**Compact three-jaw air gripper: product brief**

**Who needs it and why**
- Builders of small pick-and-place robots and lab automation buy from our catalogue.
- They handle bushes and rings by the bore, and need a light, self-centring three-jaw air gripper for the end of an arm.

**What it must do**
- Each jaw travels 3 mm and pushes with at least 7 N at 0.5 MPa, both opening and closing, because customers also fit fingers of their own.
- The fingers supplied grip through bores of 8 to 11 mm and 14 to 16 mm without a change.
- Payload 0.1 kg at 0.5 MPa.
- Up to 180 cycles a minute, with separate speed setting for opening and closing.
- Grip position repeats within ±0.01 mm.
- Fingers change from the front without opening the head.

**Size and mass**
- At most 180 g with fingers and air fittings.
- Head within 50 mm diameter; at most 60 mm from mounting face to fingertip.
- Air fittings on one side only, within 45 mm of the axis.

**Fits to**
- Tool plate with a 9 mm locating hole, at least 1.5 mm deep, and three M3 screws on a 24 mm circle.
- Two 4 mm air tubes from the customer's valve.

**Environment and rules**
- Dry, indoor, light dust.
- Filtered, unoiled air at 0.2 to 0.6 MPa; the gripper must move at the lowest pressure.
- No regreasing by the user.
- RoHS compliant.

**Volume and cost**
- 1,200 a year.
- A premium product: accuracy and life come before price.

**Making it**
- We are a precision-machinery firm with turning, milling, grinding, sheet work and bench assembly. Regular suppliers do castings, extrusions, sintered parts, plastic and rubber moulding, printing, heat treatment, plating and standard parts.

---

**What the loads ask**

Three jaws at 7 N hold 3 × 7 × 0.15 = 3.2 N by friction. The payload weighs 1 N, which leaves about 2 g for the arm's acceleration. The customer may run at 0.6 MPa, where a jaw can push harder, so I size the jaw ways for 22 N. That force acts high on the fingers, about 20 mm above the ways, so tipping governs them.

**Piston or vane**

A 16 mm piston at 0.5 MPa gives 100 N. Through 45° wedges that is 33 N a jaw before friction, far more than needed. But each wedge loads its jaw along the axis as hard as it pushes it outward, and it slides on inclined hooks without oil.

A vane turning a flat slotted cam gives less force, but rollers can run in its slots. At mid-stroke the slot lies about 13° off the tangent, so the side force on the jaw is only 24% of the push. I take the vane.

The chamber is 16 mm in diameter and 9 mm high, round a 6.4 mm hub. The vane's exposed area is 4.8 × 9 mm at a mean radius of 5.6 mm, so 0.5 MPa gives 0.5 × 4.8 × 9 × 5.6 = 121 N·mm. I allow 28 N·mm for greased seals.

**Ninety degrees of cam**

Three slots share one disc. Over 90° each moves its pin from 8 to 11.2 mm radius and leaves a 1.35 mm web to the next slot. With the same lift over 100°, the web would shrink to 0.1 mm. Under load the play at slots and pins can take up to 0.2 mm of the travel, so a lift of 3 mm would leave the jaws only 2.8 mm.

The lift is steepest at mid-stroke, 2.29 mm per radian. There the push is (121 − 28) / 2.29 / 3 = 13.5 N a jaw. After friction at the slots and pins I estimate 10 N. Closed slots drive both ways, and their ends stop the stroke.

The cam is 2 mm DC01, laser-cut, milled in the slots and case-hardened. It lies 0.4 mm under the guide holder to keep its lever on the jaws short. A 4.4 mm roller on a 2 mm journal follows each slot.

**Jaws that must not rock**

A plain slide 15 mm long is about all that a 50 mm head can take. Friction on it, 2 × 0.15 × 26.2 / 15, would cut 10 N to about 6.6 N, less than the 7 N asked. A running clearance of 0.02 mm would also let the grip point rock by 0.027 mm.

So each jaw runs on two rows of five crossed rollers, 2 mm in diameter, at 2.05 mm pitch. Alternate rollers carry opposite directions. Five in a row put the working pair three pitches apart whichever way the jaw tips; four would leave one pitch in one direction.

The grip point is 26.2 mm above the cam's mid-height. The roller load is 22 × 26.2 / 6.15 / 2 × √2 = 66 N, or about 1.3 GPa of contact pressure. Jaws and guides are therefore stainless 420, hardened to 55 HRC and ground. One guide of each pair lies on a fixed wall. An M2 screw pushes the other up to the rollers, so rollers of one size serve every gripper.

**A chamber without a seam in its track**

Two half-housings would put a joint across the path of the vane's seal. Instead the chamber is one bore in the body, and the adaptor's 15° tapered nose closes its mouth. The same taper leads the rubber in at assembly. An O-ring seals the joint face.

A moulded nitrile lip runs round the blade and into a ring at each end of the hub, so air cannot pass round the shaft. An acetal stopper with its own nitrile seal divides the chamber between the ports. At 0.6 MPa it takes 0.6 × 4.8 × 9 = 26 N, carried by two 2 mm steel pins that stand in both end walls.

At each end of the chamber come a thin wall, a shaft O-ring, a back-up ring and a 4 × 7 × 2.5 mm ball bearing. All three go in from outside, so no bearing crosses a sealing face. The bearings' thin outer rings are bonded, because a press fit would pinch the balls.

**Machined housings, moulded rubber**

At 1,200 a year, bar stock suits the accurate pieces. Body and adaptor are turned from aluminium 6061-T6. The guide holder is stainless 303, with all three lanes milled in one set-up so that they share a centre. The small stopper and the seals are moulded, since grooves and lips come straight from the tool. The cover is drawn from 0.8 mm aluminium 5052-H32.

**Fingers for two bore ranges**

Closed, the three stainless fingers form a plug with steps of 7 and 12 mm. With 3 mm of travel each, the steps reach bores of about 13 and 18 mm. A pin locates each finger, two ribs astride the jaw stop it turning, and one M3 screw holds it.

**Air**

Two bought elbow speed controllers take the 4 mm tubes, 25° either side of one jaw. A 90° swing displaces about 380 mm³. Through the 1 mm port drilling in 0.167 s that is only 2.9 m/s. There are no cables.

**Assembly and service**

- O-rings, back-up rings and bearings go into both housings from outside. The stopper and vane then enter the chamber together, and the adaptor closes it.
- Collar and cam follow, under one M2 bolt.
- The guide holder is built up separately. Its rollers are fed in from the outer ends, and each jaw is set free of shake.
- With the jaws shut and the vane at its closed end, the pin rollers drop into chamfered slots. Cover, fingers and controllers come last.
- Lithium-soap grease goes in at assembly: 0.2 g for the chamber and 0.3 g for the cam and ways.

**Check against the brief**

- Jaw travel: met by the sum, and still to be tested. The cam lifts the pins 3.2 mm and play can take up to 0.2 mm, which leaves 3.2 − 0.2 = 3 mm under load, with nothing over.
- Force, 7 N both ways at 0.5 MPa: estimated 10 N at the weakest point, mid-stroke; to be tested.
- Bore ranges: met, from about 7 to 13 mm and 12 to 18 mm, where 8 to 11 and 14 to 16 are asked.
- Payload 0.1 kg: to be tested with the force; by the friction sum, 7 N a jaw holds it.
- 180 cycles a minute: to be tested. It needs 540°/s and leaves no dwell.
- Separate speeds: to be tested. There is one controller a side, each ordered with a check valve, so that it throttles only the air that leaves; a plain needle would slow both strokes.
- Repeatability ±0.01 mm: to be tested.
- Finger change from the front: met, one screw each.
- Mass: met by estimate, 154 g of the 180 allowed (head 120, fingers 26, controllers 8).
- Head diameter: met, 44 mm of 50, with the open jaws inside it.
- Height: met, 52.3 mm of 60 from the mounting face.
- Air fittings: met, one side, 38 mm of 45 from the axis, with sockets for 4 mm tube.
- Tool plate: met, 9 mm boss 1 mm high and three M3 threads on 24 mm.
- Moving at 0.2 MPa: to be tested. Air gives 48 N·mm against 28 of friction, so it depends on the grease.
- Unoiled air without regreasing, in light dust: life to be tested.
- RoHS: the cam bolt is ordered with trivalent passivation; the rest to be confirmed by suppliers' declarations.
- Volume: the processes suit 1,200 a year. Cost: not costed.

Some weak spots stay open. At 0.2 MPa the grip is only about 2 N a jaw. By friction that is 3 × 2 × 0.15 = 0.9 N, which doesn't hold the 1 N payload, so the gripper's instructions must allow that payload only from 0.5 MPa up. Nothing holds the payload if the air fails. The instructions must warn of that too, and call for a double pilot-operated check valve with a hand release in the customer's two tubes, on the arm close to the head, wherever a falling bush could hurt someone. How long the vane's seals then keep the grip, and whether the valve opens at 0.2 MPa, has to be tested. The cover keeps off dust, but the ways have no seals. If one jaw jams and takes all the torque, its rollers see about √3 × 1.3 = 2.3 GPa; whether raceways of 55 HRC bear that without dents has to be worked out before release. Setting three preload screws by hand costs bench time.

design.py (build123d, millimetres) builds the pieces and their assembly, and ends with product, the parts list, where each made piece names the folder of its shop programs. Its other words: bodies: what moves as one, the first standing still; joins: how the copies of a body hold; joints: a tree, each at 0 in the pose drawn; stops: copies that meet at the end of a range; couples: gears, screws, belts and cables; followers: pushed along until they touch; order: each copy with the way it comes from, and how far; show: about six seconds of the product at work; stands: false if it is held, hung or bolted down; mounted: what a wall, door or bench holds; planet: wheels on a carrier; pushed: stays until it is moved on; part_of: the larger machine; yearly: how many are made in a year; spec: the ratings, loads, sizes and flows of such a product; drives: what moves each axis; tools: tool points with their payload. Part 1 of 2:

FILE: design.py
"""Three-jaw air gripper: a vane actuator turns a slotted cam, which slides three jaws on crossed rollers."""
import math

from build123d import *


# ---- Main sizes; a name in _Z or _TOP is a height above the end of the centring boss
JAW_COUNT = 3
SECTOR = 360 / JAW_COUNT
JAW_ANGLES = [k * SECTOR for k in range(JAW_COUNT)]
BETWEEN = SECTOR / 2  # bolts and cover screws stand midway between the jaws
STROKE = 3.2  # 3 under load: the play at slots and pins takes up to 0.2
PIN_R = 8  # the jaw pins' circle, closed
SWING = 90  # of the vane
HEAD_D, HEAD_Z, HEAD_CHAMFER = 44, 17, 0.8
COVER_TOP, JAW_TOP, PIN_TOP = 32.5, 34.5, 36.5
LEAD_IN, EDGE, BREAK = 0.3, 0.2, 0.1
SLIP = 0.02  # comes off a spigot, pin or slide
PITCH = {1.4: 0.3, 2: 0.4, 2.5: 0.45, 3: 0.5}  # metric coarse threads
REAM_STOCK, REAM_ROOM = 0.2, 0.6  # on the diameter; under a blind reamed hole

# ---- Mounting face: centring boss 9 h9 and 3 x M3 on PCD 24
BOSS_D, BOSS_H = 9, 1
BODY_D = 29
BOLT_CIRCLE_R = 12
MOUNT_THREAD, MOUNT_DEPTH, MOUNT_DRILLED = 3, 6, 7.5

# ---- Vane chamber: one unbroken bore in the body, shut by the adaptor's tapered nose
CHAMBER_D, CHAMBER_H, CHAMBER_Z, CHAMBER_CORNER = 16, 9, 5.5, 1
CHAMBER_MID, CHAMBER_TOP = CHAMBER_Z + CHAMBER_H / 2, CHAMBER_Z + CHAMBER_H
JOINT_RING = 17.5, 1  # O-ring, bore and cord
JOINT_GROOVE_D, JOINT_GROOVE_H = 19.5, 0.8
TAPER = 15  # the chamber's mouth leads the seals in; then it centres the nose, which fills it
TAPER_H = HEAD_Z - JOINT_GROOVE_H - CHAMBER_TOP
MOUTH_D = CHAMBER_D + 2 * TAPER_H * math.tan(math.radians(TAPER))
NOSE_GRIP = 0.01  # on the diameter: taper and joint face both seat, and no slit passes the vane
CAP_HEADS = {2: (3.8, 1.5), 2.5: (4.5, 2), 3: (5.5, 2.5)}  # ISO 4762: head and key
BOLT_D, BOLT_HOLE = 2.5, 2.7
BODY_BOLT_L, BODY_BOLT_Z, NOTCH_W = 16, 5, 5
DOWEL_D, DOWEL_L, DOWEL_ANGLE = 2, 8, 90
DOWEL_DEPTH, BODY_DOWEL_DEPTH = 2.5, 4.5  # the body's dowel finds the adaptor before the stopper's pins do

# ---- Air ports M3 x 0.5
PORT_ANGLE, PORT_Z = 25, BOSS_H + 5
PORT_THREAD, PORT_FACE_R, PORT_SPOT_D = 3, 14, 6
PORT_TAPPED, PORT_DRILLED, PASSAGE_D = 3.8, 4.6, 1

# ---- Shaft and its seals. Outward from the chamber, each housing has a wall, an O-ring, a back-up ring and a bearing MR74
BEARING_BORE, BEARING_D, BEARING_W = 4, 7, 2.5
INNER_RING_D, OUTER_RING_BORE, BALL_CIRCLE_D, BALL_D = 4.8, 6.2, 5.5, 1
SEAT_D = BEARING_D + SLIP  # the thin outer rings are bonded, since a press fit would pinch the balls
SEAT_CORNER = 0.1  # the most that the boring bar may leave
JOURNAL_D = BEARING_BORE - 0.01  # a push fit, so that no pressing force passes the balls
SHAFT_RING = 4.6, 1  # O-ring, bore and cord
GLAND_D, GLAND_BORE, GLAND_L = 4.8, 6.5, 1.4  # shaft and housing: 15% squeeze, 66% fill
RAMP_D, RAMP_L = 4.5, 0.4  # leads the shaft into its O-rings
WALL_BORE, WALL_T = 4.9, 0.8  # shuts each gland off from the chamber
BACKUP_BORE, BACKUP_D, BACKUP_T = 5.1, 6.9, 0.5  # clamped under the outer ring, clear of the inner one
END_FLOAT = 0.1  # at the lower bearing; the upper one locates the shaft
BACKUP_AT = WALL_T + GLAND_L  # from the chamber's end
BEARING_AT = BACKUP_AT + BACKUP_T

# ---- Vane
BLADE_T, BLADE_INSET, BLADE_ROOT = 1.4, 1, 1.6
HUB_D, HUB_H = 6.4, CHAMBER_H - 2 * BLADE_INSET
BAND_W, BAND_INSET, LIP_W = 3, 0.2, 0.5  # rubber on the blade
VANE_SQUEEZE = 0.1  # of the lip and the two hub rings
VANE_ANGLE = 180 - SWING / 2  # jaws closed
SHAFT_FLAT, FLAT_L = 1.6, 2.3  # from the axis
JOINT_BOLT_D, JOINT_BOLT_L, JOINT_BOLT_TAPPED, JOINT_BOLT_DRILLED = 2, 5, 5.2, 6
WASHER_D, WASHER_T = 6, 0.5

# ---- Stopper between the ports, on two steel pins that stand in both end walls
STOPPER_W, STOPPER_PLAY, STOPPER_GROOVE, STOPPER_CORD, DRAFT = 4, 0.2, 1.4, 1, 1
STOPPER_SQUEEZE = 0.15
STOPPER_PIN_X, STOPPER_PIN_Y, STOPPER_PIN_L = 4.9, 2.3, CHAMBER_H + 2 * DOWEL_DEPTH
STOPPER_BOSS_D, STOPPER_HOLE = 3.8, DOWEL_D + 2 * SLIP  # a push fit

# ---- Cam, close under the guide holder so that it tips the jaws least
ROOM_D, ROOM_Z = 31, 21
CAM_D, CAM_T, CAM_Z = 29.5, 2, 22.8
COLLAR_D, COLLAR_BORE = 5.6, 4.05
COLLAR_L = CAM_Z - CHAMBER_TOP - BEARING_AT - BEARING_W
SHAFT_TOP = CAM_Z + CAM_T - EDGE
PIN_ROLLER_D, PIN_ROLLER_BORE, PIN_ROLLER_L, ROLLER_FLOAT = 4.4, 2.1, 2.4, 0.05
PIN_ROLLER_Z = CAM_Z + (CAM_T - PIN_ROLLER_L) / 2
SLOT_PLAY, CAM_BORE_PLAY = 0.1, 0.06  # both outlast the hardening; the air keeps each roller on one flank
CAM_SLOT_W = PIN_ROLLER_D + SLOT_PLAY
PIN_D = 3  # the top is 3 e8
PIN_PRESS = PIN_D + 0.01  # pins are graded to their holes, 0.006 to 0.014 tight: more would crack the hard jaw
PIN_SHANK, PIN_JOURNAL = 3.8, 2  # under half the roller's size, for low friction; its play outlasts the hardening
CLIP_BORE, CLIP_D, CLIP_T, CLIP_GAP = 1.5, 4, 0.4, 1.3  # DIN 6799: keeps the roller on its pin, and passes the cam's slot
CLIP_GROOVE_W, PIN_TIP = CLIP_T + 0.05, 0.8
CLIP_Z = PIN_ROLLER_Z - ROLLER_FLOAT - CLIP_T
PIN_Z = CLIP_Z - PIN_TIP
PIN_SHOULDER_Z = PIN_ROLLER_Z + PIN_ROLLER_L + ROLLER_FLOAT

# ---- Jaws and their crossed-roller ways
JAW_W, JAW_L, JAW_H, JAW_HEEL = 8, 12, 7, 3.5  # the heel lies inboard of the pin
JAW_Z = JAW_TOP - JAW_H
JAW_END = JAW_L - JAW_HEEL
SCREW_PITCH, FINGER_THREAD = 4.2, 3  # from the pin to the M3 thread
ROLLER_D, ROLLER_L, ROLLER_PITCH, ROW_COUNT = 2, 1.8, 2.05, 5
ROLLER_TILT = 135  # of a row's first roller
ROW_X, ROW_Y, ROW_Z = 7.2, 4.05, 29.6  # first roller, jaws closed
VEE = ROLLER_D / math.sqrt(2)  # from a roller's centre to the root of a groove
ROOT_W, ROOT_DEPTH = 0.5, 0.1  # grinding relief
GUIDE_L, GUIDE_W, GUIDE_H = 12.5, 5, 4
GUIDE_MITRE = 20  # the inner end clears the seat's round corner, so the whole back lies on its wall
GUIDE_X, GUIDE_Y = 12.5, 4.1  # middle and face
GUIDE_Z = ROW_Z - GUIDE_H / 2
GUIDE_SCREW_PITCH, GUIDE_SCREW_Y, GUIDE_SCREW_L = 6, 3.1, 4
PAN_HEADS = {1.4: (2.5, 0.5), 2: (3.5, 1.3)}  # diameter and height
GUIDE_HOLE, GUIDE_BORE_D, GUIDE_BORE_DEPTH = 2.4, 4, 1.4  # room to set each guide
PRELOAD_ROOM, PRELOAD_SCREW_L = 0.2, 3  # one guide of each pair is set up to the rollers by a screw in its wall
STOP_T = 0.5
STOP_H, STOP_PLAY = 3.6, 0.3
STOP_THREAD, STOP_HOLE, STOP_SCREW_Y, STOP_SCREW_L = 1.4, 1.6, 1.3, 2
STOP_TAPPED, STOP_DRILLED = 2, 2.5

# ---- Guide holder
HOLDER_D, HOLDER_Z, RECESS_H = 42, 25.2, 1.5
LANE_Z = JAW_Z - 0.15  # a jaw that lies on this floor has its raceways within their lead-ins
HOLDER_BORE, PIN_SLOT_W = 9, 4.8
SEAT_X = 6  # the seats' end wall, which also stops the rollers
BACKING_WALL, POCKET_R, MILL_R = 2.5, 14.8, 1.6
GUIDE_BACK = GUIDE_Y + GUIDE_W
HOLDER_BOLT_R, HOLDER_BOLT_L, HOLDER_TAPPED, HOLDER_DRILLED = 17.8, 8, 6.3, 7
HOLDER_DOWEL_R, HOLDER_DOWEL_ANGLE = 18.5, 74

# ---- Cover and its M2 countersunk screws
COVER_T, COVER_RADIUS = 0.8, 1.5
COVER_H = 5.5
HOLDER_H = COVER_TOP - COVER_T - HOLDER_Z
WINDOW_W, WINDOW_R, WINDOW_CORNER = 9, 20.4, 0.6
WINDOW_START = 4.2
COVER_SCREW_R, M2, CSK_D = 12.5, 2, 3.5
COVER_SCREW_L, COVER_HOLE, COVER_RELIEF = 4, 2.5, 0.5

# ---- Fingers
PLATE_W, PLATE_T, PLATE_R, FINGER_CHAMFER, SEAM = 14, 3, 16.5, 1, 0.2
LOWER_STEP, UPPER_STEP, TIP = (12, 10), (7, 5), (2.6, 0.8)  # diameter and height
FINGER_H = PLATE_T + LOWER_STEP[1] + UPPER_STEP[1] + TIP[1]
FINGER_HOLE, FINGER_SCREW_L = 3.4, 8
RIB_FROM, RIB_TO, RIB_W, RIB_H = 4.5, 11.5, 1.5, 1.2  # two ribs under the plate straddle the jaw, 8 H7, and clock the finger both ways
SET_SCREW_X, SET_SCREW_Y, SET_SCREW_PROUD = 13.7, -5, 1.4
CUP_D, CUP_RIM, CUP_H = 1.2, 0.15, 0.7  # the set screw stands point up
SET_SCREW_L, SET_SCREW_KEY = 4, 0.9  # it is set from below and ends inside the plate
HEAD_KNURLS, KNOB_KNURLS = 36, 18

# ---- Elbow speed controllers, M3 for 4 mm tube; lengths from the port's face
GASKET_D, GASKET_T, STEM_THREAD_L, STEM_D, STEM_BORE = 5, 0.5, 3, 4.6, 1.2  # the gasket as squeezed
ELBOW_D, ELBOW_FROM, ELBOW_TO, ARM_AT, ELBOW_SWIVEL = 7.2, 2, 12.2, 7.8, 25
ELBOW_BLEND = 0.6  # where the socket grows out of the barrel
SOCKET_D, SOCKET_END, TUBE_D = 9.2, 12.4, 4
BUTTON_D, BUTTON_T, BUTTON_GAP, BUTTON_SLEEVE_D, BUTTON_L = 8.8, 1.3, 0.8, 5.6, 6
BUTTON_BARB_D, TUBE_STOP = 6.8, 3.3
GALLERY_W, NEEDLE_SEAT, NEEDLE_PITCH = 2, 5.8, 0.25
HEX_AF, HEX_H = 5.5, 2.5
NEEDLE_D, NEEDLE_L, KNOB_D, KNOB_L, NUT_AF, NUT_T, NUT_GAP = 2, 11.5, 4.2, 4, 5, 1.5, 0.6
KNOB_AT = {-PORT_ANGLE: 19.8, PORT_ANGLE: 19}

ON_BASE = (Align.CENTER, Align.CENTER, Align.MIN)
UNDER_TOP = (Align.CENTER, Align.CENTER, Align.MAX)
FROM_LEFT = (Align.MIN, Align.CENTER)
UPSIDE_DOWN = Rot(180, 0, 0)


def polar(r, angle):
    return r * math.cos(math.radians(angle)), r * math.sin(math.radians(angle))


def boss(d, z0, z1, mode=Mode.ADD):
    """A cylinder between two heights, at each of the current locations."""
    with Locations((0, 0, z0)):
        Cylinder(d / 2, z1 - z0, align=ON_BASE, mode=mode)


def bore(d, z0, z1):
    boss(d, z0, z1, Mode.SUBTRACT)


def mouth(d, size):
    """The 45 degree chamfer of a hole that runs along -z from each of the current locations."""
    Cone(d / 2 - size, d / 2 + size, 2 * size, align=UNDER_TOP, mode=Mode.SUBTRACT)


def tapped_hole(d, depth, drilled):
    """Blind, along -z from each of the current locations."""
    bore(d, -depth, 0)
    mouth(d, EDGE)
    bore(d - PITCH[d], -drilled, 0)


def dowel_hole(d, depth):
    """Blind and reamed, along -z from each of the current locations."""
    bore(d, -depth, 0)
    mouth(d, LEAD_IN)
    bore(DOWEL_D - REAM_STOCK, -depth - REAM_ROOM, 0)


def rim(builder, d, z):
    """The round edges of that diameter at that height."""
    rounds = builder.edges().filter_by(GeomType.CIRCLE)
    return [e for e in rounds if abs(e.radius - d / 2) < 1e-4 and abs((e @ 0).Z - z) < 1e-4 and abs((e @ 0.3).Z - z) < 1e-4]


def port_plane(angle):
    """On a port's face, z outward and x level."""
    return Plane((*polar(PORT_FACE_R, angle), PORT_Z), x_dir=(*polar(1, angle + 90), 0), z_dir=(*polar(1, angle), 0))


def elbow_place(angle):
    """Each elbow points away from the other, swivelled up a little."""
    return port_plane(angle).location * Rot(0, 0, ELBOW_SWIVEL if angle > 0 else 180 - ELBOW_SWIVEL)


def shaft_bore(length):
    """Wall, gland and bearing seat, along -z from the chamber's end at the current location. They widen outward, so no bearing passes a sealing face."""
    bore(WALL_BORE, -length, 0)
    mouth(WALL_BORE, LEAD_IN)
    bore(GLAND_BORE, -length, -WALL_T)
    bore(SEAT_D, -length, -BACKUP_AT)
    with Locations(Pos(0, 0, -length) * UPSIDE_DOWN):
        mouth(SEAT_D, LEAD_IN)


def chamber_section(inset, inner):
    """The chamber's section about its middle, from radius inner outward, less inset at the wall and both ends. Only the floor's corner is round."""
    with BuildSketch(Plane.XZ) as section:
        with Locations((inner, 0)):
            Rectangle(CHAMBER_D / 2 - inset - inner, CHAMBER_H - 2 * inset, align=FROM_LEFT)
        fillet(section.vertices().group_by(Axis.X)[-1].sort_by(Axis.Y)[0], max(CHAMBER_CORNER - inset, LEAD_IN))
    return section.sketch


def vee_section(root, side):
    """A 90 degree raceway along x that opens to that side, with the relief at its root."""
    with BuildSketch(Plane.YZ) as section:
        Polygon((root, 0), (root + side * VEE, -side * VEE), (root + side * VEE, side * VEE), align=None)
        with Locations((root + side * (VEE - ROOT_DEPTH) / 2, 0)):
            Rectangle(VEE + ROOT_DEPTH, ROOT_W)
    return section.sketch


def blade_plan(root=BLADE_ROOT):
    with BuildSketch() as plan:
        Rectangle(CHAMBER_D, BLADE_T, align=FROM_LEFT)
        Circle(CHAMBER_D / 2 - BLADE_INSET, mode=Mode.INTERSECT)
        Circle(HUB_D / 2)
        fillet([v for v in plan.vertices() if 0 < v.X < HUB_D / 2], root)
    return plan.sketch


def cam_track():
    """Start, middle and end of the first slot: one arc, which lifts the pin half its stroke in half the swing."""
    return [polar(PIN_R + part * STROKE, -part * SWING) for part in (0, 0.5, 1)]


def cam_bore():
    with BuildSketch() as section:
        Circle((JOURNAL_D + CAM_BORE_PLAY) / 2)
        with Locations(Rot(0, 0, VANE_ANGLE) * Pos(SHAFT_FLAT + CAM_BORE_PLAY / 2, 0)):
            Rectangle(BEARING_BORE, BEARING_BORE, align=FROM_LEFT, mode=Mode.SUBTRACT)
    return section.sketch


def window():
    with BuildSketch() as opening:
        with Locations((WINDOW_START, 0)):
            Rectangle(WINDOW_R, WINDOW_W, align=FROM_LEFT)
        Circle(WINDOW_R, mode=Mode.INTERSECT)
        fillet([v for v in opening.vertices() if abs(v.Y) > 1], WINDOW_CORNER)
    return opening.sketch


def bolt_pocket():
    """The pocket behind two backing walls, about +x; it runs out through the rim."""
    apex = (GUIDE_BACK + BACKING_WALL) / math.sin(math.radians(BETWEEN))
    near, far = ((x - apex) * math.tan(math.radians(BETWEEN)) for x in (POCKET_R, HEAD_D / 2))
    with BuildSketch() as pocket:
        Polygon((POCKET_R, -near), (HEAD_D / 2, -far), (HEAD_D / 2, far), (POCKET_R, near), align=None)
        fillet(pocket.vertices().group_by(Axis.X)[0], MILL_R)
    return pocket.sketch


def finger_plan():
    """The finger's sector: a 120 degree point and two parallel sides, which run out past the plate's arc."""
    point = SEAM / 2 / math.sin(math.radians(BETWEEN))
    corner, side = point + PLATE_W / 2 / math.tan(math.radians(BETWEEN)), PLATE_W / 2
    with BuildSketch() as plan:
        Polygon((point, 0), (corner, -side), (HEAD_D, -side), (HEAD_D, side), (corner, side), align=None)
    return plan.sketch


def finger_ribs():
    with BuildSketch() as ribs:
        with Locations((RIB_FROM, 0)):
            with GridLocations(0, JAW_W + RIB_W, 1, 2):
                Rectangle(RIB_TO - RIB_FROM, RIB_W, align=FROM_LEFT)
    return ribs.sketch


def stop_outline():
    """The roller stop: a plate with a wing into each guide's raceway."""
    side, tip = GUIDE_Y - STOP_PLAY, ROW_Y + VEE - 3 * STOP_PLAY
    flank = ROW_Y + VEE - STOP_PLAY * math.sqrt(2)
    half = [(side, -STOP_H / 2), (side, side - flank), (tip, tip - flank), (tip, flank - tip), (side, flank - side), (side, STOP_H / 2)]
    return half + [(-x, -y) for x, y in half]


BODY_DOWEL, HOLDER_DOWEL = polar(BOLT_CIRCLE_R, DOWEL_ANGLE), polar(HOLDER_DOWEL_R, HOLDER_DOWEL_ANGLE)
STOPPER_PINS = [(STOPPER_PIN_X, side * STOPPER_PIN_Y) for side in (1, -1)]
GUIDE_SCREWS = [(GUIDE_X + end * GUIDE_SCREW_PITCH / 2, side * (GUIDE_Y + GUIDE_SCREW_Y)) for side in (1, -1) for end in (-1, 1)]


# ---- Made pieces
def make_body():
    """The vane chamber, with the mounting face and both ports."""
    with BuildPart() as body:
        boss(BOSS_D - SLIP, 0, BOSS_H)
        boss(BODY_D, BOSS_H, HEAD_Z)
        bore(CHAMBER_D, CHAMBER_Z, HEAD_Z)
        bore(JOINT_GROOVE_D, HEAD_Z - JOINT_GROOVE_H, HEAD_Z)
        with Locations((0, 0, CHAMBER_TOP)):
            Cone(CHAMBER_D / 2, MOUTH_D / 2, TAPER_H, align=ON_BASE, mode=Mode.SUBTRACT)
        with Locations((0, 0, CHAMBER_Z)):
            shaft_bore(CHAMBER_Z)
        fillet(rim(body, CHAMBER_D, CHAMBER_Z), CHAMBER_CORNER)
        chamfer(rim(body, BOSS_D - SLIP, 0) + rim(body, BODY_D, BOSS_H), LEAD_IN)
        chamfer(rim(body, BODY_D, HEAD_Z), EDGE)
        chamfer(rim(body, JOINT_GROOVE_D, HEAD_Z), BREAK)
        with PolarLocations(BOLT_CIRCLE_R, JAW_COUNT):
            with Locations(Pos(0, 0, BOSS_H) * UPSIDE_DOWN):
                tapped_hole(MOUNT_THREAD, MOUNT_DEPTH, MOUNT_DRILLED)
        with PolarLocations(BOLT_CIRCLE_R, JAW_COUNT, BETWEEN):
            bore(BOLT_HOLE, BOSS_H, HEAD_Z)
        with BuildSketch():
            with PolarLocations(BOLT_CIRCLE_R + NOTCH_W / 2, JAW_COUNT, BETWEEN):
                SlotCenterToCenter(NOTCH_W, NOTCH_W)
        extrude(amount=BODY_BOLT_Z, mode=Mode.SUBTRACT)
        with Locations((*BODY_DOWEL, HEAD_Z)):
            dowel_hole(DOWEL_D, BODY_DOWEL_DEPTH)
        with Locations(*[(*at, CHAMBER_Z) for at in STOPPER_PINS]):
            dowel_hole(DOWEL_D, DOWEL_DEPTH)
        with Locations(*[port_plane(angle) for angle in KNOB_AT]):
            bore(PORT_SPOT_D, 0, 1)
            tapped_hole(PORT_THREAD, PORT_TAPPED, PORT_DRILLED)
            bore(PASSAGE_D, CHAMBER_D / 2 - CHAMBER_CORNER - PORT_FACE_R, 0)
    return body.part


def make_adaptor():
    """Shuts the chamber, houses the cam and carries the guide holder; z = 0 is its joint face. The nose's edge stays sharp: it is the chamber's corner."""
    nose, room, recess = CHAMBER_TOP - HEAD_Z, ROOM_Z - HEAD_Z, HOLDER_Z - HEAD_Z
    top = recess + RECESS_H
    with BuildPart() as adaptor:
        with Locations((0, 0, nose)):
            Cone((CHAMBER_D + NOSE_GRIP) / 2, (MOUTH_D + NOSE_GRIP) / 2, TAPER_H, align=ON_BASE)
        boss(MOUTH_D + NOSE_GRIP, -JOINT_GROOVE_H, 0)
        boss(HEAD_D, 0, top)
        bore(ROOM_D, room, top)
        bore(HOLDER_D, recess, top)
        with Locations(Pos(0, 0, nose) * UPSIDE_DOWN):
            shaft_bore(room - nose)
        chamfer(rim(adaptor, HEAD_D, 0), HEAD_CHAMFER)
        chamfer(rim(adaptor, HOLDER_D, top) + rim(adaptor, ROOM_D, recess), LEAD_IN)
        chamfer(rim(adaptor, HEAD_D, top), EDGE)
        with PolarLocations(BOLT_CIRCLE_R, JAW_COUNT, BETWEEN):
            bore(BOLT_D, 0, room)
            with Locations(UPSIDE_DOWN):
                mouth(BOLT_D, EDGE)
        with PolarLocations(HOLDER_BOLT_R, JAW_COUNT, BETWEEN):
            with Locations((0, 0, recess)):
                tapped_hole(BOLT_D, HOLDER_TAPPED, HOLDER_DRILLED)
        with Locations(Pos(BODY_DOWEL) * UPSIDE_DOWN):
            dowel_hole(DOWEL_D + SLIP, room)
        with Locations((*HOLDER_DOWEL, recess)):
            dowel_hole(DOWEL_D, DOWEL_DEPTH)
        with Locations(*[Pos(*at, nose) * UPSIDE_DOWN for at in STOPPER_PINS]):
            dowel_hole(DOWEL_D + SLIP, DOWEL_DEPTH + LEAD_IN)
    return adaptor.part


def make_vane_shaft():
    """Shaft and blade in one; z = 0 is the chamber's middle and the blade points along +x."""
    shoulder = CHAMBER_H / 2 + BEARING_AT
    foot, top = -shoulder - BEARING_W, SHAFT_TOP - CHAMBER_MID
    with BuildPart() as shaft:
        boss(JOURNAL_D, foot, top)
        boss(GLAND_D, END_FLOAT - shoulder + RAMP_L, shoulder - RAMP_L)
        with Locations((0, 0, shoulder), Pos(0, 0, END_FLOAT - shoulder) * UPSIDE_DOWN):
            Cone(GLAND_D / 2, RAMP_D / 2, RAMP_L, align=UNDER_TOP)
        chamfer(rim(shaft, JOURNAL_D, foot) + rim(shaft, JOURNAL_D, top), LEAD_IN)
        extrude(blade_plan(), HUB_H / 2, both=True)
        with Locations((SHAFT_FLAT, 0, top)):
            Box(BEARING_BORE, BEARING_BORE, FLAT_L, align=(Align.MIN, Align.CENTER, Align.MAX), mode=Mode.SUBTRACT)
        with Locations((0, 0, top)):
            tapped_hole(JOINT_BOLT_D, JOINT_BOLT_TAPPED, JOINT_BOLT_DRILLED)
    return shaft.part


def make_vane_seal(squeeze=VANE_SQUEEZE):
    """Nitrile, bonded to the shaft and drawn unsqueezed. One lip runs round the blade and on into a ring at each end of the hub.
    The rings lie flush with the hub and press on the end walls all round, so no way round the shaft joins the vane's two sides."""
    shaft, end = make_vane_shaft(), CHAMBER_H / 2 + squeeze
    with BuildPart() as seal:
        extrude(chamber_section(BAND_INSET, 0), BAND_W / 2, both=True)
        extrude(chamber_section(-squeeze, 0), LIP_W / 2, both=True)
        extrude(chamber_section(2 * BLADE_INSET, 0), BAND_W, both=True, mode=Mode.SUBTRACT)
        boss(HUB_D, HUB_H / 2, end)
        boss(HUB_D, -end, -HUB_H / 2)
        add(shaft, mode=Mode.SUBTRACT)
    return seal.part


def make_stopper():
    """Fixed wall between the ports: two cheeks on a web, with a groove all round for its seal. Each cheek bears on a steel pin over its whole height."""
    half = CHAMBER_H / 2 - STOPPER_PLAY
    groove_floor = STOPPER_CORD - STOPPER_SQUEEZE
    with BuildPart() as stopper:
        with BuildSketch():
            with Locations((HUB_D / 2, 0)):
                Rectangle(CHAMBER_D / 2, STOPPER_W, align=FROM_LEFT)
        extrude(amount=CHAMBER_H / 2, both=True, taper=DRAFT)
        with BuildSketch():
            with Locations(*STOPPER_PINS):
                Circle(STOPPER_BOSS_D / 2)
        extrude(amount=CHAMBER_H / 2, both=True, taper=DRAFT)
        revolve(chamber_section(STOPPER_PLAY, HUB_D / 2 + STOPPER_PLAY), Axis.Z, mode=Mode.INTERSECT)
        Box(2 * CHAMBER_D, STOPPER_GROOVE, CHAMBER_H, mode=Mode.SUBTRACT)
        extrude(chamber_section(groove_floor, HUB_D / 2 + groove_floor), STOPPER_GROOVE / 2, both=True)
        web = [e for e in stopper.edges(Select.LAST) if abs(abs(e.center().Y) - STOPPER_GROOVE / 2) < 1e-4 and abs(e.center().Z) < half - EDGE and HUB_D / 2 + LEAD_IN < e.center().X < CHAMBER_D / 2 - LEAD_IN]
        fillet(web, EDGE)
        with Locations(*STOPPER_PINS):
            bore(STOPPER_HOLE, -half, half)
        chamfer(rim(stopper, STOPPER_HOLE, -half), EDGE)
    return stopper.part


def make_stopper_seal():
    """Nitrile frame whose lip seals on the hub, the wall and both ends, and fills their corners; drawn unsqueezed."""
    groove_floor = STOPPER_CORD - STOPPER_SQUEEZE
    with BuildPart() as seal:
        extrude(chamber_section(BAND_INSET, HUB_D / 2 + BAND_INSET), STOPPER_CORD / 2, both=True)
        extrude(chamber_section(-STOPPER_SQUEEZE, HUB_D / 2 - STOPPER_SQUEEZE), LIP_W / 2, both=True)
        extrude(chamber_section(groove_floor, HUB_D / 2 + groove_floor), STOPPER_CORD, both=True, mode=Mode.SUBTRACT)
    return seal.part


def make_backup_ring():
    with BuildPart() as ring:
        boss(BACKUP_D, 0, BACKUP_T)
        bore(BACKUP_BORE, 0, BACKUP_T)
    return ring.part


def make_cam_collar():
    with BuildPart() as collar:
        boss(COLLAR_D, 0, COLLAR_L)
        bore(COLLAR_BORE, 0, COLLAR_L)
    return collar.part


def make_cam():
    """Three closed slots drive the jaws both ways; their ends stop the stroke, and their upper edges lead the rollers in."""
    with BuildLine() as track:
        ThreePointArc(*cam_track())
    with BuildPart() as cam:
        with BuildSketch():
            Circle(CAM_D / 2)
            with PolarLocations(0, JAW_COUNT):
                SlotArc(track.edge(), CAM_SLOT_W, mode=Mode.SUBTRACT)
            add(cam_bore(), mode=Mode.SUBTRACT)
        extrude(amount=CAM_T)
        slots = cam.faces().sort_by(Axis.Z)[-1].inner_wires().sort_by(SortBy.LENGTH)[1:]
        chamfer(slots.edges(), LEAD_IN)
    return cam.part


def make_guide_holder():
    """Three lanes for the jaws, each between two guide seats with backing walls. The wall at -y is the way's datum; the other carries the preload screw."""
    lane, seat = LANE_Z - HOLDER_Z, GUIDE_Z - HOLDER_Z
    with BuildPart() as holder:
        boss(HOLDER_D - 2 * SLIP, 0, HOLDER_H)
        bore(HOLDER_BORE, 0, HOLDER_H)
        chamfer(rim(holder, HOLDER_D - 2 * SLIP, 0), 2 * LEAD_IN)
        chamfer(rim(holder, HOLDER_D - 2 * SLIP, HOLDER_H), 2 * LEAD_IN)
        with BuildSketch(Plane.XY.offset(lane)):
            with PolarLocations(0, JAW_COUNT):
                Rectangle(HOLDER_D, 2 * GUIDE_Y, align=FROM_LEFT)
        extrude(amount=HOLDER_H, mode=Mode.SUBTRACT)
        with BuildSketch(Plane.XY.offset(seat)):
            with PolarLocations(SEAT_X, JAW_COUNT):
                with Locations((0, PRELOAD_ROOM / 2)):
                    RectangleRounded(HOLDER_D, 2 * GUIDE_BACK + PRELOAD_ROOM, MILL_R, align=FROM_LEFT)
            with PolarLocations(0, JAW_COUNT, BETWEEN):
                add(bolt_pocket())
        extrude(amount=HOLDER_H, mode=Mode.SUBTRACT)
        with BuildSketch():
            with PolarLocations(PIN_R + STROKE / 2, JAW_COUNT):
                SlotCenterToCenter(STROKE, PIN_SLOT_W)
        extrude(amount=HOLDER_H, mode=Mode.SUBTRACT)
        with PolarLocations(HOLDER_BOLT_R, JAW_COUNT, BETWEEN):
            bore(BOLT_HOLE, 0, seat)
        with Locations(Pos(HOLDER_DOWEL) * UPSIDE_DOWN):
            bore(DOWEL_D + SLIP, -seat, 0)
            mouth(DOWEL_D, LEAD_IN)
        with PolarLocations(COVER_SCREW_R, JAW_COUNT, BETWEEN):
            bore(M2, 0, HOLDER_H)
            bore(COVER_HOLE, HOLDER_H - COVER_RELIEF, HOLDER_H)
        with PolarLocations(0, JAW_COUNT):
            with Locations(*[Pos(at) * UPSIDE_DOWN for at in GUIDE_SCREWS]):
                CounterBoreHole(GUIDE_HOLE / 2, GUIDE_BORE_D / 2, GUIDE_BORE_DEPTH, seat)
            with Locations(Pos(GUIDE_X, GUIDE_BACK + BACKING_WALL, ROW_Z - HOLDER_Z) * Rot(-90, 0, 0)):
                bore(M2, -BACKING_WALL, 0)
                mouth(M2, EDGE)
    return holder.part


def make_guide():
    """Hardened rail, turned over for the other side; its face is y = 0 and its raceway z = 0, flared at the outer end for the rollers."""
    end, root = GUIDE_L / 2, ROW_Y + VEE - GUIDE_Y
    with BuildPart() as guide:
        with BuildSketch():
            Polygon((-end, 0), (end, 0), (end, GUIDE_W), (GUIDE_W * math.tan(math.radians(GUIDE_MITRE)) - end, GUIDE_W), align=None)
        extrude(amount=GUIDE_H / 2, both=True)
        extrude(vee_section(root, -1), GUIDE_L, both=True, mode=Mode.SUBTRACT)
        with Locations(Pos(end, 0, 0) * Rot(90, 0, 0)):
            Cone(0, root + LEAD_IN, root + LEAD_IN, align=UNDER_TOP, mode=Mode.SUBTRACT)
        with Locations(*[(side * GUIDE_SCREW_PITCH / 2, GUIDE_SCREW_Y) for side in (-1, 1)]):
            bore(M2, -GUIDE_H / 2, GUIDE_H / 2)
    return guide.part


def make_jaw():
    """Hardened slide; the origin is on the pin's axis, level with the raceways, which are countersunk at the outer end for the rollers."""
    foot, top = JAW_Z - ROW_Z, JAW_TOP - ROW_Z
    with BuildPart() as jaw:
        with Locations((-JAW_HEEL, 0, foot)):
            Box(JAW_L, JAW_W - SLIP, JAW_H, align=(Align.MIN, Align.CENTER, Align.MIN))
        chamfer(jaw.edges().group_by(Axis.Z)[-1], EDGE)
        for side in (1, -1):
            extrude(vee_section(side * (ROW_Y - VEE), side), JAW_L, both=True, mode=Mode.SUBTRACT)
        bore(PIN_D, foot, top)
        with Locations((SCREW_PITCH, 0)):
            bore(FINGER_THREAD, foot, top)
        with Locations((SCREW_PITCH, 0, top), Pos(0, 0, foot) * UPSIDE_DOWN):
            mouth(PIN_D, EDGE)
        with Locations(Plane.YZ.offset(JAW_END)):
            with GridLocations(2 * STOP_SCREW_Y, 0, 2, 1):
                tapped_hole(STOP_THREAD, STOP_TAPPED, STOP_DRILLED)
            with GridLocations(2 * ROW_Y, 0, 2, 1):
                mouth(ROLLER_D, LEAD_IN)
    return jaw.part


def make_pin():
    """Pressed through the jaw up to its shank: its top locates the finger and its foot carries the cam roller and its clip."""
    shoulder, seat, press_top, top = (z - PIN_Z for z in (PIN_SHOULDER_Z, JAW_Z, JAW_TOP, PIN_TOP))
    with BuildPart() as pin:
        boss(PIN_JOURNAL, 0, PIN_TIP)
        boss(CLIP_BORE, PIN_TIP, PIN_TIP + CLIP_GROOVE_W)
        boss(PIN_JOURNAL, PIN_TIP + CLIP_GROOVE_W, shoulder)
        boss(PIN_SHANK, shoulder, seat)
        boss(PIN_PRESS, seat, press_top)
        boss(PIN_D - SLIP, press_top, top)
        chamfer(rim(pin, PIN_JOURNAL, 0) + rim(pin, PIN_D - SLIP, top), LEAD_IN)
    return pin.part


def make_pin_roller():
    with BuildPart() as roller:
        boss(PIN_ROLLER_D, 0, PIN_ROLLER_L)
        bore(PIN_ROLLER_BORE, 0, PIN_ROLLER_L)
        chamfer(rim(roller, PIN_ROLLER_D, 0) + rim(roller, PIN_ROLLER_D, PIN_ROLLER_L), LEAD_IN)
        chamfer(rim(roller, PIN_ROLLER_BORE, 0) + rim(roller, PIN_ROLLER_BORE, PIN_ROLLER_L), EDGE)
    return roller.part


def make_roller_stop():
    with BuildPart() as stop:
        with BuildSketch():
            Polygon(*stop_outline(), align=None)
            with GridLocations(2 * STOP_SCREW_Y, 0, 2, 1):
                Circle(STOP_HOLE / 2, mode=Mode.SUBTRACT)
        extrude(amount=STOP_T)
    return stop.part


def cover_shell(inset):
    """The solid inside the cover's outer face, less inset; z = 0 is the cover's top."""
    with BuildPart() as shell:
        boss(HEAD_D - 2 * inset, -COVER_H, -inset)
        fillet(rim(shell, HEAD_D - 2 * inset, -inset), COVER_RADIUS - inset)
    return shell.part


def make_cover():
    with BuildPart() as cover:
        add(cover_shell(0))
        add(cover_shell(COVER_T), mode=Mode.SUBTRACT)
        with BuildSketch():
            with PolarLocations(0, JAW_COUNT):
                add(window())
        extrude(amount=-COVER_RADIUS, mode=Mode.SUBTRACT)
        with PolarLocations(COVER_SCREW_R, JAW_COUNT, BETWEEN):
            CounterSinkHole(COVER_HOLE / 2, CSK_D / 2, COVER_T, 90)
    return cover.part


def make_finger():
    """A third of the stepped plug on its plate; the origin is on the gripper's axis when closed."""
    with BuildPart() as finger:
        z = 0
        for d, height in ((2 * PLATE_R, PLATE_T), LOWER_STEP, UPPER_STEP):
            boss(d, z, z + height)
            z += height
            chamfer(rim(finger, d, z), FINGER_CHAMFER)
        boss(TIP[0], z, FINGER_H)
        extrude(finger_plan(), FINGER_H, mode=Mode.INTERSECT)
        extrude(finger_ribs(), -RIB_H)
        chamfer([e for e in finger.edges().group_by(Axis.Z)[0] if abs(abs(e.center().Y) - JAW_W / 2) < 1e-4], LEAD_IN)
        with Locations((PIN_R, 0, PLATE_T)):
            CounterSinkHole(PIN_D / 2, FINGER_HOLE / 2, PLATE_T, 140)
        chamfer(rim(finger, PIN_D, 0), LEAD_IN)
        with Locations((PIN_R + SCREW_PITCH, 0)):
            bore(FINGER_HOLE, 0, PLATE_T)
        with Locations((SET_SCREW_X, SET_SCREW_Y, PLATE_T)):
            CounterSinkHole(M2 / 2, M2 / 2 + EDGE, PLATE_T, 90)
        chamfer(rim(finger, M2, 0), EDGE)
        with Locations(*[(0, side * PLATE_W / 2, PLATE_T) for side in (1, -1)]):
            Box(HEAD_D, EDGE, EDGE, rotation=(45, 0, 0), mode=Mode.SUBTRACT)
    return finger.part


# ---- Bought pieces
def hexagon(af, z0, z1, mode=Mode.ADD):
    with BuildSketch(Plane.XY.offset(z0)) as section:
        RegularPolygon(af / 2, 6, major_radius=False)
    extrude(section.sketch, z1 - z0, mode=mode)


def hexagon_corners(af, z, way=1):
    """The 30 degree bevel that takes the corners off a hexagon's end at that height."""
    with BuildSketch(Plane.XZ) as bevel:
        with Locations((af / 2, z)):
            Polygon(*[(0, 0), polar(af / 2, -30 * way), (af / 2, 0)][::way], align=None)
    revolve(bevel.sketch, Axis.Z, mode=Mode.SUBTRACT)


def knurl(d, z0, z1, count):
    with PolarLocations(d / 2, count):
        with Locations((0, 0, z0)):
            Box(EDGE, EDGE, z1 - z0, rotation=(0, 0, 45), align=ON_BASE, mode=Mode.SUBTRACT)


def cross_recess(span, depth, z):
    with BuildSketch(Plane.XZ) as wing:
        Polygon((-span / 2, z), (-span / 6, z - depth), (span / 6, z - depth), (span / 2, z), align=None)
    for turn in (0, 90):
        extrude(Rot(0, 0, turn) * wing.sketch, span / 8, both=True, mode=Mode.SUBTRACT)


def make_cap_screw(d, length, knurled=False, washer=False):
    """ISO 4762; the origin is under the head, or under its captive washer."""
    (head_d, key), seat = CAP_HEADS[d], WASHER_T if washer else 0
    with BuildPart() as screw:
        boss(d, seat - length, seat)
        boss(head_d, seat, seat + d)
        chamfer(rim(screw, d, seat - length) + rim(screw, head_d, seat + d), d / 10)
        hexagon(key, seat + d / 2, seat + d, Mode.SUBTRACT)
        with Locations((0, 0, seat + d / 2)):
            Cone(0, key / 2, key / 4, align=UNDER_TOP, mode=Mode.SUBTRACT)
        if knurled:
            knurl(head_d, 0, 2 * d / 3, HEAD_KNURLS)
            with Locations((0, 0, seat + d)):
                mouth(key, EDGE)
        if washer:
            boss(WASHER_D, 0, seat)
    return screw.part


def make_countersunk_screw(length):
    """M2 with a small cross-recessed head; the origin is the head's top."""
    with BuildPart() as screw:
        boss(M2, -length, 0)
        Cone(M2 / 2, CSK_D / 2, (CSK_D - M2) / 2, align=UNDER_TOP)
        chamfer(rim(screw, M2, -length), EDGE)
        cross_recess(M2, M2 / 2, 0)
    return screw.part


def make_pan_screw(d, length):
    """With a cross recess; the origin is under the head."""
    head_d, head_h = PAN_HEADS[d]
    with BuildPart() as screw:
        boss(d, -length, 0)
        boss(head_d, 0, head_h)
        chamfer(rim(screw, d, -length), EDGE)
        fillet(rim(screw, head_d, head_h), head_h / 2)
        cross_recess(d, head_h, head_h)
    return screw.part


def make_set_screw():
    """ISO 4029 M2 with its cup point up; the origin is the middle of the point."""
    cup = CUP_D / 2 - CUP_RIM
    with BuildPart() as screw:
        boss(M2, -SET_SCREW_L, -CUP_H)
        Cone(M2 / 2, CUP_D / 2, CUP_H, align=UNDER_TOP)
        Cone(0, cup, cup / 2, align=UNDER_TOP, mode=Mode.SUBTRACT)
        chamfer(rim(screw, M2, -SET_SCREW_L), EDGE)
        hexagon(SET_SCREW_KEY, -SET_SCREW_L, M2 / 2 - SET_SCREW_L, Mode.SUBTRACT)
    return screw.part


def make_preload_screw():
    """ISO 4026 M2; the origin is the middle of its top."""
    with BuildPart() as screw:
        boss(M2, -PRELOAD_SCREW_L, 0)
        chamfer(rim(screw, M2, 0) + rim(screw, M2, -PRELOAD_SCREW_L), EDGE)
        hexagon(SET_SCREW_KEY, -M2 / 2, 0, Mode.SUBTRACT)
    return screw.part


def make_dowel(length):
    with BuildPart() as dowel:
        boss(DOWEL_D, 0, length)
        chamfer(dowel.edges().filter_by(GeomType.CIRCLE), EDGE)
    return dowel.part


def make_clip():
    """DIN 6799, open toward -x."""
    with BuildPart() as clip:
        boss(CLIP_D, 0, CLIP_T)
        bore(CLIP_BORE, 0, CLIP_T)
        Box(CLIP_D, CLIP_GAP, CLIP_T, align=(Align.MAX, Align.CENTER, Align.MIN), mode=Mode.SUBTRACT)
    return clip.part


def make_o_ring(inner, cord):
    with BuildPart() as ring:
        Torus((inner + cord) / 2, cord / 2)
    return ring.part


def make_bearing_inner():
    with BuildPart() as ring:
        boss(INNER_RING_D, 0, BEARING_W)
        bore(BEARING_BORE, 0, BEARING_W)
        with Locations((0, 0, BEARING_W / 2)):
            Torus(BALL_CIRCLE_D / 2, (BALL_D + SLIP) / 2, mode=Mode.SUBTRACT)
    return ring.part


def make_bearing_outer():
    """The outer ring, with balls and shields as one recessed band that runs in the inner ring's groove."""
    with BuildPart() as ring:
        boss(BEARING_D, 0, BEARING_W)
        bore(OUTER_RING_BORE, 0, BEARING_W)
        boss(OUTER_RING_BORE, EDGE, BEARING_W - EDGE)
        bore(INNER_RING_D + BREAK, 0, BEARING_W)
        with Locations((0, 0, BEARING_W / 2)):
            Torus(BALL_CIRCLE_D / 2, BALL_D / 2)
        chamfer(rim(ring, BEARING_D, 0) + rim(ring, BEARING_D, BEARING_W), BREAK)
    return ring.part


def make_cross_roller():
    with BuildPart() as roller:
        Cylinder(ROLLER_D / 2, ROLLER_L)
        chamfer(roller.edges().filter_by(GeomType.CIRCLE), BREAK)
    return roller.part


def make_controller_stem():
    """Hollow M3 stem with the needle's seat; air comes in by a groove and a cross hole."""
    top = ELBOW_TO + HEX_H
    with BuildPart() as stem:
        boss(PORT_THREAD, -STEM_THREAD_L, GASKET_T)
        boss(HEX_AF, GASKET_T, ELBOW_FROM)
        boss(STEM_D, ELBOW_FROM, ELBOW_TO)
        bore(STEM_D, ARM_AT - GALLERY_W / 2, ARM_AT + GALLERY_W / 2)
        boss(STEM_D - STEM_BORE, ARM_AT - GALLERY_W / 2, ARM_AT + GALLERY_W / 2)
        hexagon(HEX_AF, ELBOW_TO, top)
        hexagon_corners(HEX_AF, top)
        bore(STEM_BORE, -STEM_THREAD_L, top)
        bore(NEEDLE_D, NEEDLE_SEAT, top)
        with Locations((0, 0, ARM_AT)):
            Cylinder(STEM_BORE / 2, STEM_D, rotation=(0, 90, 0), mode=Mode.SUBTRACT)
    return stem.part


def make_controller_gasket():
    with BuildPart() as gasket:
        boss(GASKET_D, 0, GASKET_T)
        bore(PORT_THREAD, 0, GASKET_T)
    return gasket.part


def make_controller_elbow():
    """Resin body that swivels on the stem; its tube socket points along +x."""
    neck = ELBOW_D - 2 * EDGE
    with BuildPart() as elbow:
        boss(ELBOW_D, ELBOW_FROM, ELBOW_TO)
        with Locations(Plane.YZ.shift_origin((0, 0, ARM_AT))):
            Cone(neck / 2, SOCKET_D / 2, SOCKET_END / 2, align=ON_BASE)
            fillet(elbow.edges().filter_by(GeomType.BSPLINE), ELBOW_BLEND)
            boss(SOCKET_D, SOCKET_END / 2, SOCKET_END)
            bore(BUTTON_SLEEVE_D, SOCKET_END + BUTTON_GAP + BUTTON_T - BUTTON_L, SOCKET_END)
            bore(BUTTON_BARB_D, SOCKET_END + BUTTON_GAP + BUTTON_T - BUTTON_L, SOCKET_END + BUTTON_GAP + 2 * BUTTON_T - BUTTON_L)
            bore(TUBE_D, TUBE_STOP, SOCKET_END)
            bore(TUBE_D / 2, 0, SOCKET_END)
        bore(STEM_D, ELBOW_FROM, ELBOW_TO)
    return elbow.part


def make_controller_button():
    """Release button of the push-in socket; z = 0 is the socket's end."""
    top = BUTTON_GAP + BUTTON_T
    with BuildPart() as button:
        boss(BUTTON_SLEEVE_D, top - BUTTON_L, BUTTON_GAP)
        boss(BUTTON_BARB_D, top - BUTTON_L, top - BUTTON_L + BUTTON_T)
        boss(BUTTON_D, BUTTON_GAP, top)
        bore(TUBE_D + EDGE, top - BUTTON_L, top)
        fillet(rim(button, BUTTON_D, top), 2 * LEAD_IN)
        chamfer(rim(button, TUBE_D + EDGE, top), EDGE)
    return button.part


def make_controller_needle():
    """Needle with its knurled knob; z = 0 is under the knob."""
    with BuildPart() as needle:
        boss(NEEDLE_D, NEEDLE_D - NEEDLE_L, 0)
        with Locations((0, 0, -NEEDLE_L)):
            Cone(EDGE, NEEDLE_D / 2, NEEDLE_D, align=ON_BASE)
        boss(KNOB_D, 0, KNOB_L)
        chamfer(rim(needle, KNOB_D, 0) + rim(needle, KNOB_D, KNOB_L), LEAD_IN)
        knurl(KNOB_D, 0, KNOB_L, KNOB_KNURLS)
    return needle.part


def make_controller_nut():
    with BuildPart() as nut:
        hexagon(NUT_AF, 0, NUT_T)
        hexagon_corners(NUT_AF, NUT_T)
        hexagon_corners(NUT_AF, 0, -1)
        bore(NEEDLE_D, 0, NUT_T)
    return nut.part

if __name__ == "__main__":
    jaws = [Rot(0, 0, angle) for angle in JAW_ANGLES]
    between = [Rot(0, 0, angle + BETWEEN) for angle in JAW_ANGLES]
    vane = Pos(0, 0, CHAMBER_MID) * Rot(0, 0, VANE_ANGLE)
    bearing_levels = CHAMBER_Z - BEARING_AT - BEARING_W, CHAMBER_TOP + BEARING_AT
    backup_levels = CHAMBER_Z - BEARING_AT, CHAMBER_TOP + BACKUP_AT
    ring_levels = CHAMBER_Z - WALL_T - GLAND_L / 2, CHAMBER_TOP + WALL_T + GLAND_L / 2
    jaw_end = Plane.YZ.shift_origin((0, 0, ROW_Z)).offset(PIN_R + JAW_END).location
    plate_top = JAW_TOP + PLATE_T
    ports = {angle: port_plane(angle).location for angle in KNOB_AT}
    elbows = [elbow_place(angle) for angle in ports]
    socket_end = Plane.YZ.shift_origin((0, 0, ARM_AT)).offset(SOCKET_END).location

    inner_ring, outer_ring, backup_ring, shaft_ring = make_bearing_inner(), make_bearing_outer(), make_backup_ring(), make_o_ring(*SHAFT_RING)
    guide, jaw, pin, pin_roller, cross_roller = make_guide(), make_jaw(), make_pin(), make_pin_roller(), make_cross_roller()
    roller_stop, stop_screw, finger, set_screw, dowel = make_roller_stop(), make_pan_screw(STOP_THREAD, STOP_SCREW_L), make_finger(), make_set_screw(), make_dowel(DOWEL_L)
    stopper_pin, clip, preload_screw = make_dowel(STOPPER_PIN_L), make_clip(), make_preload_screw()
    body_bolt, holder_bolt = make_cap_screw(BOLT_D, BODY_BOLT_L), make_cap_screw(BOLT_D, HOLDER_BOLT_L)
    finger_screw = make_cap_screw(FINGER_THREAD, FINGER_SCREW_L, knurled=True)
    joint_bolt = make_cap_screw(JOINT_BOLT_D, JOINT_BOLT_L, washer=True)
    guide_screw, cover_screw = make_pan_screw(M2, GUIDE_SCREW_L), make_countersunk_screw(COVER_SCREW_L)
    stem, gasket, elbow = make_controller_stem(), make_controller_gasket(), make_controller_elbow()
    button, needle, nut = make_controller_button(), make_controller_needle(), make_controller_nut()

    assembly = Compound(children=[
        Location() * make_body(),  # Body-1
        Pos(0, 0, HEAD_Z) * make_adaptor(),  # Adaptor body-1
        vane * make_vane_shaft(),  # Vane shaft-1
        vane * make_vane_seal(),  # Vane seal-1
        Pos(0, 0, CHAMBER_MID) * make_stopper(),  # Stopper-1
        Pos(0, 0, CHAMBER_MID) * make_stopper_seal(),  # Stopper seal-1
        *[Pos(*at, CHAMBER_Z - DOWEL_DEPTH) * stopper_pin for at in STOPPER_PINS],  # Stopper pin
        *[Pos(0, 0, z) * outer_ring for z in bearing_levels],  # Bearing outer ring
        *[Pos(0, 0, z) * inner_ring for z in bearing_levels],  # Bearing inner ring
        *[Pos(0, 0, z) * backup_ring for z in backup_levels],  # Back-up ring
        *[Pos(0, 0, z) * shaft_ring for z in ring_levels],  # Shaft O-ring
        Pos(0, 0, HEAD_Z - JOINT_GROOVE_H / 2) * make_o_ring(*JOINT_RING),  # Joint O-ring-1
        Pos(*BODY_DOWEL, HEAD_Z - BODY_DOWEL_DEPTH) * dowel,  # Dowel-1
        Pos(*HOLDER_DOWEL, HOLDER_Z - DOWEL_DEPTH) * dowel,  # Dowel-2
        *[at * Pos(BOLT_CIRCLE_R, 0, BODY_BOLT_Z) * UPSIDE_DOWN * body_bolt for at in between],  # Body bolt
        Pos(0, 0, CAM_Z - COLLAR_L) * make_cam_collar(),  # Cam collar-1
        Pos(0, 0, CAM_Z) * make_cam(),  # Cam-1
        Pos(0, 0, CAM_Z + CAM_T) * joint_bolt,  # Joint bolt-1
        Pos(0, 0, HOLDER_Z) * make_guide_holder(),  # Guide holder-1
        *[at * Pos(HOLDER_BOLT_R, 0, GUIDE_Z) * holder_bolt for at in between],  # Holder bolt
        *[at * Pos(GUIDE_X, side * GUIDE_Y, ROW_Z) * Rot(90 - 90 * side, 0, 0) * guide for at in jaws for side in (1, -1)],  # Guide
        *[at * Pos(x, y, HOLDER_Z + GUIDE_BORE_DEPTH) * UPSIDE_DOWN * guide_screw for at in jaws for x, y in GUIDE_SCREWS],  # Guide screw
        *[at * Pos(GUIDE_X, GUIDE_BACK + PRELOAD_SCREW_L, ROW_Z) * Rot(-90, 0, 0) * preload_screw for at in jaws],  # Preload screw
        *[at * Pos(PIN_R, 0, ROW_Z) * jaw for at in jaws],  # Jaw
        *[at * Pos(PIN_R, 0, PIN_Z) * pin for at in jaws],  # Pin
        *[at * Pos(PIN_R, 0, PIN_ROLLER_Z) * pin_roller for at in jaws],  # Pin roller
        *[at * Pos(PIN_R, 0, CLIP_Z) * clip for at in jaws],  # Roller clip
        *[at * Pos(ROW_X + k * ROLLER_PITCH, side * ROW_Y, ROW_Z) * Rot(side * (ROLLER_TILT + 90 * k), 0, 0) * cross_roller for at in jaws for side in (1, -1) for k in range(ROW_COUNT)],  # Cross roller
        *[at * jaw_end * roller_stop for at in jaws],  # Roller stop
        *[at * jaw_end * Pos(side * STOP_SCREW_Y, 0, STOP_T) * stop_screw for at in jaws for side in (1, -1)],  # Stop screw
        Pos(0, 0, COVER_TOP) * make_cover(),  # Cover-1
        *[at * Pos(COVER_SCREW_R, 0, COVER_TOP) * Rot(0, 0, BETWEEN) * cover_screw for at in between],  # Cover screw
        *[at * Pos(0, 0, JAW_TOP) * finger for at in jaws],  # Finger
        *[at * Pos(PIN_R + SCREW_PITCH, 0, plate_top) * Rot(0, 0, 15) * finger_screw for at in jaws],  # Finger screw
        *[at * Pos(SET_SCREW_X, SET_SCREW_Y, plate_top + SET_SCREW_PROUD) * set_screw for at in jaws],  # Set screw
        *[at * Rot(0, 0, 30) * stem for at in ports.values()],  # Controller stem
        *[at * gasket for at in ports.values()],  # Controller gasket
        *[at * elbow for at in elbows],  # Controller elbow
        *[at * socket_end * button for at in elbows],  # Controller button
        *[at * Pos(0, 0, KNOB_AT[angle]) * needle for angle, at in ports.items()],  # Controller needle
        *[at * Pos(0, 0, KNOB_AT[angle] - NUT_GAP - NUT_T) * nut for angle, at in ports.items()],  # Controller nut
    ])


def copies(name, count, first=1):
    return [f"{name}-{k}" for k in range(first, first + count)]


def thread(male, d, pitch, start, end):
    return {"male": male, "d": d, "pitch": pitch, "from": [0, 0, start], "to": [0, 0, end]}


def screw_entry(name, d, start, end, finish="stainless steel"):
    return {"bought": name, "finish": finish, "threads": [thread(True, d, PITCH[d], start, end)]}


def outward(angle):
    return [*polar(1, angle), 0]


UP, DOWN = [0, 0, 1], [0, 0, -1]
ROW_SET = 2 * ROW_COUNT  # rollers to a jaw
SPUN = 1
JAWS = list(enumerate(JAW_ANGLES, 1))
BEARING = "ball bearing MR74ZZ 4 x 7 x 2.5"
CONTROLLER = "elbow speed controller M3 for 4 mm tube, meter-out, needle valve with check valve and push-in fitting, 7 bar"
CONTROLLER_PARTS = ["stem", "gasket", "elbow", "button", "needle", "nut"]


def rollers(n):
    return copies("Cross roller", ROW_SET, (n - 1) * ROW_SET + 1)


def put(*names, way=UP, travel=25):
    return {"put": list(names), "from": way, "travel": travel}


def housing_steps(housing, n, way):
    """O-ring, back-up ring and bearing go in from outside."""
    return [{"put": [housing]}, put(f"Shaft O-ring-{n}", way=way), put(f"Back-up ring-{n}", way=way), put(f"Bearing outer ring-{n}", f"Bearing inner ring-{n}", way=way)]


def way_steps(n, angle):
    """One jaw into the holder. The datum guide is screwed tight against its wall; the other is left backed off, so the rollers, crossed in a magazine, slide in with play.
    Then the preload screw sets that guide until the jaw has no shake and rolls under 0.5 N, and its two screws are tightened."""
    return [
        put(*copies("Guide", 2, 2 * n - 1)),
        put(*copies("Guide screw", 4, 4 * n - 3), way=DOWN),
        {"group": f"jaw {n}", "steps": [{"put": [f"Jaw-{n}"]}, put(f"Pin-{n}", way=DOWN), put(f"Pin roller-{n}", way=DOWN), put(f"Roller clip-{n}", way=outward(angle))]},
        put(f"@jaw {n}"),
        *[put(*rollers(n)[k::ROW_COUNT], way=outward(angle)) for k in range(ROW_COUNT)],
        put(f"Roller stop-{n}", way=outward(angle)),
        *[put(screw, way=outward(angle)) for screw in copies("Stop screw", 2, 2 * n - 1)],
        put(f"Preload screw-{n}", way=outward(angle + 90)),
    ]


# Air, 0.2 to 0.6 MPa from a 5/2 valve: the controller at +25 degrees feeds the side that opens, the one at -25 the side that closes.
# The gripper has no electrics, brake or sensor.
# It runs on unoiled air and is greased for life, with lithium-soap grease NLGI 2 that nitrile bears:
# 0.2 g on the chamber, its lips and the glands, and 0.3 g on cam slots, pin journals and raceways.
product = {
    "name": "Three-jaw rotary air gripper, size 10, with stepped fingers",
    "yearly": 1200,
    "part_of": "pick-and-place robot",
    "stands": False,
    "mounted": ["Body-1"],
    "pieces": {
        "Body": {"folder": "body", "material": "aluminium 6061-T6", "finish": "aluminium"},
        "Adaptor body": {"folder": "adaptor", "material": "aluminium 6061-T6", "finish": "aluminium"},
        "Vane shaft": {"folder": "vane_shaft", "material": "stainless steel 303", "finish": "stainless steel"},
        "Vane seal": {"folder": "vane_seal", "material": "rubber NBR", "finish": "black rubber"},
        "Stopper": {"folder": "stopper", "material": "acetal (POM)", "finish": "white plastic"},
        "Stopper seal": {"folder": "stopper_seal", "material": "rubber NBR", "finish": "black rubber"},
        "Back-up ring": {"folder": "backup_ring", "material": "stainless steel 304", "finish": "stainless steel"},
        "Cam collar": {"folder": "cam_collar", "material": "stainless steel 303", "finish": "stainless steel"},
        "Cam": {"folder": "cam", "material": "steel DC01", "finish": "blackened steel"},
        "Guide holder": {"folder": "guide_holder", "material": "stainless steel 303", "finish": "stainless steel"},
        "Guide": {"folder": "guide", "material": "stainless steel 420", "finish": "stainless steel"},
        "Jaw": {"folder": "jaw", "material": "stainless steel 420", "finish": "stainless steel"},
        "Pin": {"folder": "pin", "material": "steel C45", "finish": "nickel"},
        "Pin roller": {"folder": "pin_roller", "material": "stainless steel 420", "finish": "stainless steel"},
        "Roller stop": {"folder": "roller_stop", "material": "stainless steel 304", "finish": "stainless steel"},
        "Cover": {"folder": "cover", "material": "aluminium 5052-H32", "finish": "aluminium"},
        "Finger": {"folder": "finger", "material": "stainless steel 303", "finish": "stainless steel"},
        "Bearing outer ring": {"bought": BEARING, "material": "bearing steel 100Cr6", "finish": "steel", "grams": 0.25},
        "Bearing inner ring": {"bought": BEARING, "material": "bearing steel 100Cr6", "finish": "steel", "grams": 0.1},
        "Shaft O-ring": {"bought": "ORING {}x{}".format(*SHAFT_RING), "material": "rubber NBR"},
        "Joint O-ring": {"bought": "ORING {}x{}".format(*JOINT_RING), "material": "rubber NBR"},
        "Cross roller": {"bought": "cylindrical bearing roller 2 x 1.8, hardened stainless, grade G2", "material": "stainless steel 420", "finish": "stainless steel"},
        "Dowel": {"bought": f"ISO2338 {DOWEL_D}x{DOWEL_L}"},
        "Stopper pin": {"bought": f"ISO2338 {DOWEL_D}x{STOPPER_PIN_L:g}", "finish": "stainless steel"},
        "Roller clip": {"bought": f"DIN6799 {CLIP_BORE}"},
        "Preload screw": {"bought": f"ISO4026 M{M2}x{PRELOAD_SCREW_L}", "finish": "stainless steel"},
        "Body bolt": {"bought": f"ISO4762 M{BOLT_D}x{BODY_BOLT_L}", "finish": "stainless steel"},
        "Holder bolt": {"bought": f"ISO4762 M{BOLT_D}x{HOLDER_BOLT_L}", "finish": "stainless steel"},
        "Finger screw": screw_entry("socket cap screw M3 x 8, knurled head, stainless", FINGER_THREAD, 0, -FINGER_SCREW_L),
        # Bolt and washer are ordered to RoHS; 3 um of zinc takes 0.012 of the 0.019 that an M2 6g thread leaves for a coat
        "Joint bolt": screw_entry("socket cap screw M2 x 5 with captive washer, 10.9, zinc plated with trivalent passivation, ISO 4042/Zn3/An/T0", JOINT_BOLT_D, 0, WASHER_T - JOINT_BOLT_L, "zinc steel"),
        "Guide screw": screw_entry("pan cross-head screw M2 x 4, head 3.5, stainless", M2, 0, -GUIDE_SCREW_L),
        "Cover screw": screw_entry("countersunk cross-head screw M2 x 4, head 3.5, stainless", M2, (M2 - CSK_D) / 2, -COVER_SCREW_L),
        "Stop screw": screw_entry("precision cross-head screw M1.4 x 2, head 2.5, stainless", STOP_THREAD, 0, -STOP_SCREW_L),
        "Set screw": screw_entry("socket set screw M2 x 4, cup point, stainless", M2, -SET_SCREW_L, -CUP_H),
        "Controller stem": {"bought": CONTROLLER, "material": "brass C360", "finish": "nickel", "grams": 1.9, "threads": [thread(True, PORT_THREAD, PITCH[PORT_THREAD], 0, -STEM_THREAD_L), thread(False, NEEDLE_D, NEEDLE_PITCH, ELBOW_TO + HEX_H, ARM_AT + GALLERY_W / 2)]},
        "Controller gasket": {"bought": CONTROLLER, "material": "rubber NBR", "finish": "black rubber", "grams": 0.02},
        "Controller elbow": {"bought": CONTROLLER, "material": "PBT-GF30", "finish": "#d8d8d4 plastic", "grams": 1},
        "Controller button": {"bought": CONTROLLER, "material": "acetal (POM)", "finish": "#d8d8d4 plastic", "grams": 0.2},
        "Controller needle": {"bought": CONTROLLER, "material": "brass C360", "finish": "nickel", "grams": 0.7, "threads": [thread(True, NEEDLE_D, NEEDLE_PITCH, 0, NEEDLE_D - NEEDLE_L)]},
        "Controller nut": {"bought": CONTROLLER, "material": "brass C360", "finish": "nickel", "grams": 0.2, "threads": [thread(False, NEEDLE_D, NEEDLE_PITCH, NUT_T, 0)]},
    },
